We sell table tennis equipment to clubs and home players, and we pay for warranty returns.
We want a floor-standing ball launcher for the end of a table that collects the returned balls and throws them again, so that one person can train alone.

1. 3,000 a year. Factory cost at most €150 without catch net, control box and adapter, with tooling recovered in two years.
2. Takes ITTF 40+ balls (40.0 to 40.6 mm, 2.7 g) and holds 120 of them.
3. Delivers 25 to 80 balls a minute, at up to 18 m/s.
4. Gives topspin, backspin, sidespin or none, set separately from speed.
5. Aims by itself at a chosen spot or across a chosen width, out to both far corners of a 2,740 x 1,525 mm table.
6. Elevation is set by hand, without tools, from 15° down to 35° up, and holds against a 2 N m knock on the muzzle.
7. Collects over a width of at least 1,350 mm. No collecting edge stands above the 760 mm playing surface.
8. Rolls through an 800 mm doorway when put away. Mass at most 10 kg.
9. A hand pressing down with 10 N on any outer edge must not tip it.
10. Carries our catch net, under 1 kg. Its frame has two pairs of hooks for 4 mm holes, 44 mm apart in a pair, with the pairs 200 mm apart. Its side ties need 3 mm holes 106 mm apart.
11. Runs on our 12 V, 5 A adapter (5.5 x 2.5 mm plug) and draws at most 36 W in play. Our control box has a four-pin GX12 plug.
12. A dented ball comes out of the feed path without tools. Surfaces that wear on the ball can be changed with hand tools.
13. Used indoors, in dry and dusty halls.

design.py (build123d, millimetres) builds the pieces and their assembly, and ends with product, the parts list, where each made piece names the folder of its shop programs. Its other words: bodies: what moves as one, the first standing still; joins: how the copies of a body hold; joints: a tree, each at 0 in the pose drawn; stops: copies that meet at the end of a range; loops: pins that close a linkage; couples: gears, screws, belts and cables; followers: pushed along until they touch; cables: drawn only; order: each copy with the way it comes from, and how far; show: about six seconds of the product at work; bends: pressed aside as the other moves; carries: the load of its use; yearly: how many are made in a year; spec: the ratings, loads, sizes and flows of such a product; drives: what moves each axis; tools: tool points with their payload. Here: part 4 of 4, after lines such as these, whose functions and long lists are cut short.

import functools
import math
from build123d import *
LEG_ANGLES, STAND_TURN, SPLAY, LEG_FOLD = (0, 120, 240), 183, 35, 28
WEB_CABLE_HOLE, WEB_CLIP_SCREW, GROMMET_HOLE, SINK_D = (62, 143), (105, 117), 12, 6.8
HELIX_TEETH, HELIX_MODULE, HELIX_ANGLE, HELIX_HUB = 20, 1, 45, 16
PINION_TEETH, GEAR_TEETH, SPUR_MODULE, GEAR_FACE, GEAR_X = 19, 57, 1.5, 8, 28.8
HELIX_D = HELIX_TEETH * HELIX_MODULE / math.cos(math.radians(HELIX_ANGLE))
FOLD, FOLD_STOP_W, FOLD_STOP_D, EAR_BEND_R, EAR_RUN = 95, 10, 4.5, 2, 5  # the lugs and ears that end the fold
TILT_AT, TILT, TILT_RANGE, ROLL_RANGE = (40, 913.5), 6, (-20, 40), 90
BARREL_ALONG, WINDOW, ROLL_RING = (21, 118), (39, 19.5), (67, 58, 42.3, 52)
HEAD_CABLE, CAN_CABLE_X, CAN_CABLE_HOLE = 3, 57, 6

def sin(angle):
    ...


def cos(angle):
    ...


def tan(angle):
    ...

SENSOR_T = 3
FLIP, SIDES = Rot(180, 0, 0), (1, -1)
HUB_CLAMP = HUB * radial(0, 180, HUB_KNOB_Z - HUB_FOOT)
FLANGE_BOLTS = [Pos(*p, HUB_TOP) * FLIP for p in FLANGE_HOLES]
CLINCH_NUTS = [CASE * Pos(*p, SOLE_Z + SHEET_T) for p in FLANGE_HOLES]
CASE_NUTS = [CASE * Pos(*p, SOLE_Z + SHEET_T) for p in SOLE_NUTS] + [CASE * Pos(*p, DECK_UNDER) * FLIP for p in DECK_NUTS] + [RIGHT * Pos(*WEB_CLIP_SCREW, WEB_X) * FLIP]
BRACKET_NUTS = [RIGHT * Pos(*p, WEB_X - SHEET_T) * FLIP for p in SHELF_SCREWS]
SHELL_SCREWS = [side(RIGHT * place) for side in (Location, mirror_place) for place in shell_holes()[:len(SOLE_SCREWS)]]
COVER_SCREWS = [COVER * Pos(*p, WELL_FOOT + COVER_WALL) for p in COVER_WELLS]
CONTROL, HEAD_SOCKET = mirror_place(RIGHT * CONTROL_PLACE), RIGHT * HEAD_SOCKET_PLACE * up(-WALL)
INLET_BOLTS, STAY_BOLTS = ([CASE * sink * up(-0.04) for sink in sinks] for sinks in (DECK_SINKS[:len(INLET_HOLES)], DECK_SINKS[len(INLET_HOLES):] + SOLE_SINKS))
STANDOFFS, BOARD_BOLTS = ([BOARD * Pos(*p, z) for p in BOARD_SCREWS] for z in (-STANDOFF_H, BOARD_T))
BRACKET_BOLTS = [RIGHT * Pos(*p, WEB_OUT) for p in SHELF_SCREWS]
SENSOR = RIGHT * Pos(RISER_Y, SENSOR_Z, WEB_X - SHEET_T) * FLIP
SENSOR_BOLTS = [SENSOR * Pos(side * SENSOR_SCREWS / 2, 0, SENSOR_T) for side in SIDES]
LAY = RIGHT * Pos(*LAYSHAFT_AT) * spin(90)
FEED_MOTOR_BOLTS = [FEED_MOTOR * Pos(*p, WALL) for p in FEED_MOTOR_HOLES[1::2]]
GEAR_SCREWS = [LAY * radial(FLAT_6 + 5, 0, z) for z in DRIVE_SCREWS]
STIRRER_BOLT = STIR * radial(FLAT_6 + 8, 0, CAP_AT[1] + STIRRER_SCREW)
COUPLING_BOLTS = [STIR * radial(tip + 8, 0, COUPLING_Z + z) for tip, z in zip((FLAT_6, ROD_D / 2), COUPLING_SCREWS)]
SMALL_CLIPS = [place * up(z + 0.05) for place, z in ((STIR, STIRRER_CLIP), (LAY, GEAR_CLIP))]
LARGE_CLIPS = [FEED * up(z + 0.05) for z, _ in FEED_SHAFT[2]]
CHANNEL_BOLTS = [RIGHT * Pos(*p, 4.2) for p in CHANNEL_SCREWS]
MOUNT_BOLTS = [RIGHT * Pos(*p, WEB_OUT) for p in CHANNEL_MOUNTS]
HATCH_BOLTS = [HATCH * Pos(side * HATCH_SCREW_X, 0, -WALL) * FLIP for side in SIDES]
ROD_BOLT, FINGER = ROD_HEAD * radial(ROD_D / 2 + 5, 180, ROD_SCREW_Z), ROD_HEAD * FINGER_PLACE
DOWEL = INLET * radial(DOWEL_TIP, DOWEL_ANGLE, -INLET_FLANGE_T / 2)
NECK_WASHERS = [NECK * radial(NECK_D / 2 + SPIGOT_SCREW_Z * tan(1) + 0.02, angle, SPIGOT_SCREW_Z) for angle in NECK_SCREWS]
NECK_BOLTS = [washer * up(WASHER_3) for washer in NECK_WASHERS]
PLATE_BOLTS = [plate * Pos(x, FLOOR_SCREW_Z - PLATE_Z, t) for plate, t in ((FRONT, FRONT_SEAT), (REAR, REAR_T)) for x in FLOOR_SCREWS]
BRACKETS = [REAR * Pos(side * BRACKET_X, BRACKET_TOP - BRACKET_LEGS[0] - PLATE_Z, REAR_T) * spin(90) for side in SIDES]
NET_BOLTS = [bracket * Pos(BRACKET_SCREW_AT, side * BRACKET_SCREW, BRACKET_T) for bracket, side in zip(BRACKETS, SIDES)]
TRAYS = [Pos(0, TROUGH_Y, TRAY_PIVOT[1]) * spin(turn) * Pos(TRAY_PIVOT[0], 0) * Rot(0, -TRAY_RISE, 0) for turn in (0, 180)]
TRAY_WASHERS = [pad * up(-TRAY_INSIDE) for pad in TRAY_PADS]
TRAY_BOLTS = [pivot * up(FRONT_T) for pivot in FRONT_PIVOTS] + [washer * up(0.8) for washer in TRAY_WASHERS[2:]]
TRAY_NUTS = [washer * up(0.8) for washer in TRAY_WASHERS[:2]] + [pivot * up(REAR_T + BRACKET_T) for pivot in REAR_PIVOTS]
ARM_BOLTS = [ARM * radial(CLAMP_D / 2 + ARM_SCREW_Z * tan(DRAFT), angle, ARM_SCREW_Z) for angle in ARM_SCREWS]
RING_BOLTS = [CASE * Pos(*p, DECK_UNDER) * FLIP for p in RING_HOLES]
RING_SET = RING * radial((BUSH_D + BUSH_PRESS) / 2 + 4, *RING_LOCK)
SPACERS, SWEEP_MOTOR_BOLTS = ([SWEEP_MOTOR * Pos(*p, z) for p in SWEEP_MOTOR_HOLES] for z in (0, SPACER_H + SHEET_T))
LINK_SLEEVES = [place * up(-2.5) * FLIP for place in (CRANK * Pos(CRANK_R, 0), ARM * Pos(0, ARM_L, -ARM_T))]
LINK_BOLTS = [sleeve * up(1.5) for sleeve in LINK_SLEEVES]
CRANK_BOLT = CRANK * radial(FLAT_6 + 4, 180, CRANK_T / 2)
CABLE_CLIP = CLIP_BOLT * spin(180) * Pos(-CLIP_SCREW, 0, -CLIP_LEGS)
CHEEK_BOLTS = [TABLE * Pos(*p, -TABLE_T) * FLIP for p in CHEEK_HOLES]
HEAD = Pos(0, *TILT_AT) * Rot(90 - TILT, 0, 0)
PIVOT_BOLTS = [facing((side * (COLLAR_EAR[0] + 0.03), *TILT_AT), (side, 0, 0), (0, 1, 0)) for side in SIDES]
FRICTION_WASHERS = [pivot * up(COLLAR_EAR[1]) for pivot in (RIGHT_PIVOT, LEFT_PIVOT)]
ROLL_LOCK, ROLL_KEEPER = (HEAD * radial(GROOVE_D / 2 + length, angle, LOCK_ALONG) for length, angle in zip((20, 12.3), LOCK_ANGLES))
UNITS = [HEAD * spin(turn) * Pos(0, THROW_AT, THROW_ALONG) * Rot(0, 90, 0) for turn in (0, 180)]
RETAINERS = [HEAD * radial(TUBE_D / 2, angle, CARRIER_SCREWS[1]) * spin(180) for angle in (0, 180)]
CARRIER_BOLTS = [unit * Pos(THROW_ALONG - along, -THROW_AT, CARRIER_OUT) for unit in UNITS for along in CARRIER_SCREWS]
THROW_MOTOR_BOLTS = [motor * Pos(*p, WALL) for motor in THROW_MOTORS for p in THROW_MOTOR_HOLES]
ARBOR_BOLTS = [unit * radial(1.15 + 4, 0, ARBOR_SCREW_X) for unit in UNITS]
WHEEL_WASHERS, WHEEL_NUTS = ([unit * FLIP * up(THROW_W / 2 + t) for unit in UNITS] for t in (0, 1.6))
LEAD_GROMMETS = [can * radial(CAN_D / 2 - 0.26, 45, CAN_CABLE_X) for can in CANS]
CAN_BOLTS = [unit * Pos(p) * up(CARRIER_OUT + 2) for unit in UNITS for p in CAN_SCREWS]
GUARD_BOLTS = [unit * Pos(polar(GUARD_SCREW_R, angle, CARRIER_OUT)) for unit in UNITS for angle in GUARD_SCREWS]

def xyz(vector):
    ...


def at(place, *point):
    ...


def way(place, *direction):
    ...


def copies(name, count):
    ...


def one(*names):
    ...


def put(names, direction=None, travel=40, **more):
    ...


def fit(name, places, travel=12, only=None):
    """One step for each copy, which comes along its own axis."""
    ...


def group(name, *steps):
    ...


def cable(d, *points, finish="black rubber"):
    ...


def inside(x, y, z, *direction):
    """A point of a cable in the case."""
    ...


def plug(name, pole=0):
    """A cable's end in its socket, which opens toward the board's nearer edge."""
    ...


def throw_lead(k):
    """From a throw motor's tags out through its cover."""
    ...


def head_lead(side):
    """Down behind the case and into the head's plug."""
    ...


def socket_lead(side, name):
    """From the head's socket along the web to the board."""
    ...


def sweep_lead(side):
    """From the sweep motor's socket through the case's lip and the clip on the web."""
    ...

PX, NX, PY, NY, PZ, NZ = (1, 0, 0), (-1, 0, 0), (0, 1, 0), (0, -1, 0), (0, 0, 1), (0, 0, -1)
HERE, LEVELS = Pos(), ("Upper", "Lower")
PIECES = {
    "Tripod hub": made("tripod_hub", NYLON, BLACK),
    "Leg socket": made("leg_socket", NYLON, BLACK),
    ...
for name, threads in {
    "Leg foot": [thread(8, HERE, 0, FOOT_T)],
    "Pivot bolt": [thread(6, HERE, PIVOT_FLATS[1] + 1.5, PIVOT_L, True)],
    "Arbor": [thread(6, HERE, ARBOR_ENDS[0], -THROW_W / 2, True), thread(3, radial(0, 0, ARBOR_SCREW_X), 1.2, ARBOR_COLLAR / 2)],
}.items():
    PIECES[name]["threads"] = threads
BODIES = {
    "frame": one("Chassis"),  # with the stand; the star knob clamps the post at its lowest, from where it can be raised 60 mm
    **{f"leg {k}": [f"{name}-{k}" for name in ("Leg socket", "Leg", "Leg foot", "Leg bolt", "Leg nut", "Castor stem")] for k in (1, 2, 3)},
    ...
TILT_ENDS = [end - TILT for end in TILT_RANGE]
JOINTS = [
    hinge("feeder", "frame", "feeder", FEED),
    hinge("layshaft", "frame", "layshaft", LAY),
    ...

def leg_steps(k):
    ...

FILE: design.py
def throw_steps(k):
    n, place = k + 1, UNITS[k]
    out, back = way(place), way(place, *NZ)
    return [group(f"wheel {n}", put(f"{LEVELS[k]} hub-1"), put(f"{LEVELS[k]} tyre-1", back)),
            group(f"cover {n}", put(f"Motor cover-{n}"), *fit("Lead grommet", LEAD_GROMMETS, 8, [k]), put(f"Cable tie-{n}", back, 35)),
            group(f"throw unit {n}", put(f"Motor carrier-{n}"), put([f"Throw motor-{n}", f"Throw motor shaft-{n}"], out), *fit("Throw motor screw with lock patch", THROW_MOTOR_BOLTS, 12, [2 * k, 2 * k + 1]),
                  put(f"Arbor-{n}", back), *fit("Arbor screw with lock patch", ARBOR_BOLTS, 6, [k]), put(f"@wheel {n}", back), *fit("Wheel washer", WHEEL_WASHERS, 12, [k]), *fit("Wheel nut", WHEEL_NUTS, 12, [k]),
                  put(f"Wheel guard-{n}", back, 50), *fit("Guard screw", GUARD_BOLTS, 12, range(3 * k, 3 * n)), put(f"@cover {n}", out), *fit("Motor cover screw", CAN_BOLTS, 45, range(4 * k, 4 * n))),
            *fit("Ball retainer", RETAINERS, 12, [k]), put(f"@throw unit {n}", path=[way(place, 0, 0, 2.5), way(place, 0, 90, 0)]), *fit("Carrier screw with lock patch", CARRIER_BOLTS, 12, [2 * k, 2 * k + 1])]


def clip_step(name, places, k):
    return put(f"{name}-{k + 1}", way(places[k], *NX), 12)


MUZZLE, BREECH = way(HEAD), way(HEAD, *NZ)
ORDER = [
    put("Tripod hub-1"), put("Hub nut-1", PZ, 25), *(step for k in range(3) for step in leg_steps(k)),
    group("post", put("Post-1"), put("Post flange-1", PZ)),
    group("inlet", put("Inlet collar-1"), *fit("Inlet dowel", [DOWEL], 20)),
    group("riser collar", put("Riser collar-1"), put("Riser bush-2", PZ), *fit("Collar screw with lock patch", [RING_SET], 6)),
    group("bearing", put("Bearing bracket-1"), *fit("Bracket nut", BRACKET_NUTS, 6), put("Riser bush-1", PZ), put("Hall switch-1", NX), *fit("Sensor screw", SENSOR_BOLTS)),
    group("stirrer shaft", put("Stirrer shaft-1"), put("Small bush-4", NZ), clip_step("Small clip", SMALL_CLIPS, 0), put("Small bush-3", NZ), put("Stirrer gear-1", NZ), *fit("Stirrer screw with lock patch", [STIRRER_BOLT], 10)),
    group("feed shaft", put("Feed shaft-1"), put("Pocket wheel-1", NX, 60), clip_step("Large clip", LARGE_CLIPS, 0)),

    group("right channel", put("Right channel-1"), put("Small bush-2", PX), put("Large bush-1", NX)),
    group("feeder", put("Left channel-1"), put("Small bush-1", PX), put(one("Feed motor", "Feed motor shaft"), NX), *fit("Feed motor screw with lock patch", FEED_MOTOR_BOLTS), put("@stirrer shaft", PX),
          put("Drive gear-1", PX, 30, lead=round(math.pi * HELIX_D / tan(HELIX_ANGLE), 2), at=xyz(LAY.position)), put("Layshaft-1", PX, 20), *fit("Gear screw with lock patch", GEAR_SCREWS, 8),
          put("@feed shaft", PX), put("@right channel", PX, 50), *fit("Channel screw", CHANNEL_BOLTS, 35), put("Feed pinion-1", PX), put("Feed gear-1", PX),
          clip_step("Small clip", SMALL_CLIPS, 1), clip_step("Large clip", LARGE_CLIPS, 1), put("Feed pawl-1", NX, 20), put("Pawl screw-1", NX)),
    group("chassis", put("Chassis-1"), *fit("Clinch nut", CLINCH_NUTS), *fit("Case nut", CASE_NUTS), put(copies("Standoff", 4), NX, 12), put("Web grommet-1", PX, 10),
          put("@inlet", path=[[0, 0, -30], [-100, 0, 0]]), *fit("Inlet screw", INLET_BOLTS), put("@riser collar", PZ), *fit("Collar foot screw with lock patch", RING_BOLTS),
          put("@bearing", NX, 100), *fit("Bracket screw with lock patch", BRACKET_BOLTS), put("@feeder", NX, 110), *fit("Mount screw", MOUNT_BOLTS),
          put(copies("Stay", 2), NX, 20), *fit("Stay screw", STAY_BOLTS), put("@post", NZ), *fit("Flange screw", FLANGE_BOLTS)),
    put("@chassis", PZ, 140), put("Post plug-1", NZ, 20), put(one("Star knob", "Star knob stud"), way(HUB_CLAMP), 25),
    group("arm", put("Riser arm-1"), put("Arm insert-1", PZ), put("Magnet-1", PZ)), put("@arm", NX, 100), put("Riser-1", PZ, 80), *fit("Arm screw with lock patch", ARM_BOLTS),
    put(copies("Spacer", 4), PZ), put(one("Sweep motor", "Sweep motor shaft"), PZ), *fit("Sweep motor screw with lock patch", SWEEP_MOTOR_BOLTS), put("Crank-1", NZ, 12), put("Crank screw with lock patch-1", way(CRANK_BOLT), 6),
    put("Link-1", NZ, 12), *fit("Link sleeve", LINK_SLEEVES), *fit("Link screw with lock patch", LINK_BOLTS),
    put("Driver board-1", PX), *fit("Board screw", BOARD_BOLTS), put("Web clip-1", PX, 12), put("Web clip screw-1", PX, 12),
    group("right shell", put("Right shell-1"), put("Supply socket-1", PX), put("Supply socket nut-1", NX), put("Power switch-1", PX), put("Head socket-1", way(HEAD_SOCKET, *NZ), 20), put("Head socket nut-1", way(HEAD_SOCKET))),
    group("left shell", put("Left shell-1"), put("Control socket-1", way(CONTROL, *NZ)), put("Control socket nut-1", way(CONTROL)), put("Dust cap-1", way(CONTROL))),
    # the left shell goes on first, while the board is still open for its lead; the right shell's leads are plugged in as it is offered up
    put("@left shell", NX, 100), put("@right shell", PX, 90), *fit("Shell screw", SHELL_SCREWS), put("Hatch-1", NZ, 25), *fit("Hatch screw", HATCH_BOLTS),
    put("Sweep cover-1", PZ), *fit("Cover screw", COVER_SCREWS, 45), put("Coupling-1", PZ), *fit("Coupling screw with lock patch", COUPLING_BOLTS, 10, [0]),
    group("trough", put("Trough floor-1"), put("Spigot-1", NZ), *fit("Neck washer", NECK_WASHERS), *fit("Neck screw", NECK_BOLTS), put("Front plate-1", NY), put("Rear plate-1", PY), *fit("Plate screw", PLATE_BOLTS),
          *fit("Net bracket", BRACKETS), *fit("Net bracket screw", NET_BOLTS),
          *(put(f"Tray-{k + 1}", way(tray, *PX)) for k, tray in enumerate(TRAYS)), *(put(f"Tray friction washer-{k + 1}", PZ, 30) for k in range(4)),
          *fit("Tray washer", TRAY_WASHERS), *fit("Tray bolt", TRAY_BOLTS, 20), *fit("Tray nut", TRAY_NUTS)),
    group("stirrer", put("Stirrer head-1"), *fit("Stirrer finger", [FINGER], 15), put("Stirrer-1", NZ, 15), *fit("Stirrer head screw with lock patch", [ROD_BOLT], 8)),
    put("@trough", PZ), put("Inlet set screw-1", NX, 8), put("Inlet thumb screw-1", NY, 10), put("@stirrer", PZ, 120), *fit("Coupling screw with lock patch", COUPLING_BOLTS, 10, [1]),
    group("barrel", put("Barrel-1"), *throw_steps(0), *throw_steps(1), put("Roll ring-1", BREECH)),
    group("collar", put("Tilt collar-1"), put(copies("Lock nut", 2), BREECH, 30), *(put(f"Pivot bolt-{k + 1}", way(place, *NZ), 22) for k, place in enumerate(PIVOT_BOLTS)), *fit("Friction washer", FRICTION_WASHERS, 20)),
    group("knob", put("Tilt knob-1"), put("Knob nut-1", NX), put("Knob cap-1", NX)),
    group("head", put("Turntable-1"), put(one("Hose", "Hose cuff"), PZ), put("@collar", MUZZLE), put("Right cheek-1", PX), put("Left cheek-1", NX), *fit("Cheek screw", CHEEK_BOLTS), put("Right trim-1", PX), put("Left trim-1", NX),
          put("Pivot washer-1", PX), put("Pivot nut-1", PX), put("@knob", NX), put("@barrel", MUZZLE), put("Roll keeper with lock patch-1", way(ROLL_KEEPER), 20), put("Roll lock-1", way(ROLL_LOCK), 25)),
    put("@head", PZ), put("Turntable thumb screw-1", PX, 12), put("Cable clip-1", NX, 12), put("Clip thumb screw-1", NX, 12), put("Head plug-1", way(HEAD_SOCKET), 15),
]

# a loop behind the riser gives the upper motor's cable its slack for tilt and roll
SLACK_LOOP = [("frame", (45 + a / 50, 196 - 24 * cos(a), 660 - 24 * sin(a)), (0, sin(a), -cos(a))) for a in range(0, 361, 90)]

# Supply: 12 V, 5 A from the adapter, by the barrel socket and the rocker switch, which cuts all motors, to the board's fuse.
# 5 V, 0.1 A from the board's regulator feeds the controller, the Hall switch, the encoder and the control box (GX12: 5 V, ground, two serial lines).
# Each motor has a DRV8231A bridge, which limits a wheel motor to 2 A and a gear motor to 0.67 A, and a two-core cable of 0.35 mm2: feed motor J3, sweep motor J4, upper wheel J5, lower wheel J6.
# The wheel motors' cables end in the head's plug (GX16, 5 A), whose socket is wired to J5 and J6.
# The controller reads the currents of the feed and wheel motors: it backs a jammed feeder off, and stops all motors if one stays at its limit for two seconds.
# It pauses feeder and sweep while both wheel motors are near their limits, which keeps the supply to 4.1 A.
# The sweep motor's encoder has a four-core cable to J9: counted from the Hall switch (three cores to J7), it sets the spot or the width that the player chooses, and tells of a stall.
# The control socket has a four-core cable to J2. There are no brakes or fans.
CABLES = [
    cable(2, inside(55.5, -112, 35, *NX), inside(40, -114, 70, *PZ), inside(57, -115.5, 105, *PX), finish="red plastic"),
    cable(2, inside(57, -108.5, 105, *NX), inside(44, -104, 88, *NZ), inside(58, -95, 30, 0, 0.3, -1), inside(57, -76, 13, *PY), plug("supply", -2), finish="red plastic"),
    cable(2, inside(55.5, -112, 31, *NX), inside(46, -108, 20, 0, 0.5, -1), inside(58, -80, 9, *PY), plug("supply", 2)),
    cable(3, ("frame", at(CONTROL, 0, 0, -11), PY), inside(15, -108, 58, 1, 0, -0.8), inside(62, -98, 20, 0.5, 1, -0.3), inside(63, -40, 11, *PY), plug("control")),
    cable(2.4, inside(-78, 50.3, 127, *NY), inside(-66, 33, 126.5, *PX), inside(-50, 8, 126, *NY), inside(-48, -80, 110, *NY), inside(0, -104, 112, *PX), inside(56, -78, 116, *PY), plug("feed")),
    cable(2.4, *sweep_lead(-1), inside(53, 40, 132, 0, -1, 0.3), inside(57, -12, 130, 0, -1, -0.4), plug("sweep")),
    cable(3, *sweep_lead(1), inside(53, 66, 80, 0, -0.5, -1), inside(54, 48, 22, 0, -0.5, -1), inside(56, 18, 7.5, *NY), plug("encoder")),
    *(cable(2.4, *socket_lead(side, name)) for side, name in ((1, "upper"), (-1, "lower"))),
    cable(2.2, ("frame", at(SENSOR, -12.5, 0, SENSOR_T / 2), NY), inside(30, 73, 145, *NY), inside(41, *WEB_CABLE_HOLE, *PX), inside(49, *WEB_CABLE_HOLE, *PX), inside(66, 54, 125, *NZ), inside(58, 42, 35, *NZ),
          inside(57, 27, 13, *NY), plug("hall")),
    cable(HEAD_CABLE, *throw_lead(0), ("collar", (68, 30, 915), (0.1, 1, -0.4)), ("riser", (66, 105, 865), (-0.1, 1, -0.8)), ("riser", (46, 168, 790), (-0.1, 0.2, -1)),
          *SLACK_LOOP, *head_lead(1)),
    cable(HEAD_CABLE, *throw_lead(1), ("riser", (-48, -14, 790), (0.08, 0.08, -1)), ("riser", (-35, 10, 702), PY), ("riser", (-35, 47, 785), (0, 0.4, 0.9)),
          *(("riser", at(CABLE_CLIP, 0, y, 2.7), PY) for y in (5, -5)), ("riser", (-33, 129, 805), (0, 0.15, -1)), ("riser", (-38, 140, 718), (0, 0.15, -1)), ("frame", (5, 190, 630), (1, 0.8, -1)), *head_lead(-1)),
]

product = {
    "name": "Two-wheel table tennis ball launcher robot",
    "yearly": 3000,
    "pieces": PIECES,
    "bodies": BODIES,
    "joins": [
        *([f"Leg-{k}", f"Leg foot-{k}", "weld"] for k in (1, 2, 3)), ["Post-1", "Post flange-1", "weld"],  # the post is welded from above, in the flange's hole
        *([copy, "Chassis-1", "press"] for copy in copies("Clinch nut", 4) + copies("Case nut", len(CASE_NUTS)) + copies("Standoff", 4)),
        *([copy, "Bearing bracket-1", "press"] for copy in copies("Bracket nut", 2)),
        # these bushes are sold oversize for reamed H7 seats, and are drawn at their nominal size
        ["Small bush-1", "Left channel-1", "press"], ["Small bush-2", "Right channel-1", "press"], ["Large bush-1", "Right channel-1", "press"],
        ["Riser bush-1", "Bearing bracket-1", "press"], ["Riser bush-2", "Riser collar-1", "press"], ["Inlet dowel-1", "Inlet collar-1", "press"], ["Post plug-1", "Post-1", "press"],
        ["Arm insert-1", "Riser arm-1", "press"],  # it is knurled, and pressed in hot
        ["Magnet-1", "Riser arm-1", "glue"], ["Stirrer finger-1", "Stirrer head-1", "glue"], ["Power switch-1", "Right shell-1", "snap"],
        ["Hose-1", "Turntable-1", "glue"], ["Hose cuff-1", "Tilt collar-1", "glue"], ["Right trim-1", "Right cheek-1", "glue"], ["Left trim-1", "Left cheek-1", "glue"], ["Knob cap-1", "Tilt knob-1", "glue"],
        *([f"{level} tyre-1", f"{level} hub-1", "glue"] for level in LEVELS),
    ],
    "joints": JOINTS,
    "stops": [
        *({"joint": "tilt", "at": end, "between": ["Tilt collar-1", "Right cheek-1"]} for end in TILT_ENDS),
        *({"joint": "roll", "at": side * ROLL_RANGE, "between": ["Roll ring-1", "Tilt collar-1"]} for side in SIDES),
        *({"joint": f"{side} fold", "at": end, "between": [f"Tray-{k}", other]} for k, side in ((1, "right"), (2, "left")) for end, other in ((0, "Trough floor-1"), (FOLD, "Front plate-1"))),
        *({"joint": f"leg fold {k}", "at": end, "between": [f"Leg socket-{k}", "Tripod hub-1"]} for k in (1, 2, 3) for end in (0, LEG_FOLD)),
    ],
    "loops": [{"between": ["link", "riser"], "at": xyz(LINK_SLEEVES[1].position), "axis": PZ}],
    "couples": [
        {"follows": "layshaft", "drive": "feeder", "ratio": -GEAR_TEETH / PINION_TEETH, "between": ["Feed pinion-1", "Feed gear-1"]},
        {"follows": "stirrer", "drive": "layshaft", "ratio": 1, "between": ["Stirrer gear-1", "Drive gear-1"]},
    ],
    "bends": [["Hose-1", "Hose cuff-1"], ["Hose-1", "Tilt collar-1"]],
    "followers": [{"joint": "finger", "between": ["Stirrer finger-1", "Trough floor-1"], "toward": -1}],
    "drives": [  # the peaks are what the board's current limits allow
        {"joint": "feeder", "by": one("Feed motor", "Feed motor shaft"), "rated": 0.95, "peak": 1.05, "speed": 160},
        {"joint": "sweep crank", "by": one("Sweep motor", "Sweep motor shaft"), "rated": 0.4, "peak": 0.75, "speed": 192},
        *({"joint": joint, "by": [f"Throw motor-{k}", f"Throw motor shaft-{k}"], "rated": 0.008, "peak": 0.022, "speed": 54000} for k, joint in ((1, "upper wheel"), (2, "lower wheel"))),
    ],
    "tools": [{"on": "Barrel-1", "at": at(HEAD, 0, 0, BARREL_ALONG[1]), "payload_kg": 0.0027}],
    "cables": CABLES,
    "order": ORDER,
    "show": [
        {"move": {"upper wheel": -1440, "lower wheel": -1440, "feeder": 90}, "seconds": 1, "steady": True},
        {"move": {"upper wheel": -4320, "lower wheel": -4320, "feeder": 360, "sweep crank": 360}, "seconds": 2.5, "steady": True},
        {"move": {"tilt": 20, "roll": 60}, "seconds": 1},
        # the crank reverses 43 degrees from the centre, and the balls fall within the table's width
        {"move": {"upper wheel": -5040, "lower wheel": -4500, "feeder": 450, "sweep crank": 403}, "seconds": 0.7, "steady": True},
        {"move": {"upper wheel": -6480, "lower wheel": -4860, "feeder": 585, "sweep crank": 317}, "seconds": 1.1, "steady": True},
        {"move": {"upper wheel": -7200, "lower wheel": -5040, "feeder": 675, "sweep crank": 360}, "seconds": 0.7, "steady": True},
        {"move": {"tilt": 0, "roll": 0}, "seconds": 1},
    ],
    "carries": [{"on": copies("Tray", 2), "newtons": 3.2}],  # 120 balls
    "spec": {
        "grams": 8000,
        "volts": 12,
        "watts": 36,
        "loads": [{"joint": "tilt", "newton_metres": 2}],  # a knock on the muzzle
        "work": [{"drive": "sweep crank", "by": "motor", "out": "sweep", "travel": 40, "newtons": 400, "rated": 400}],
    },
}
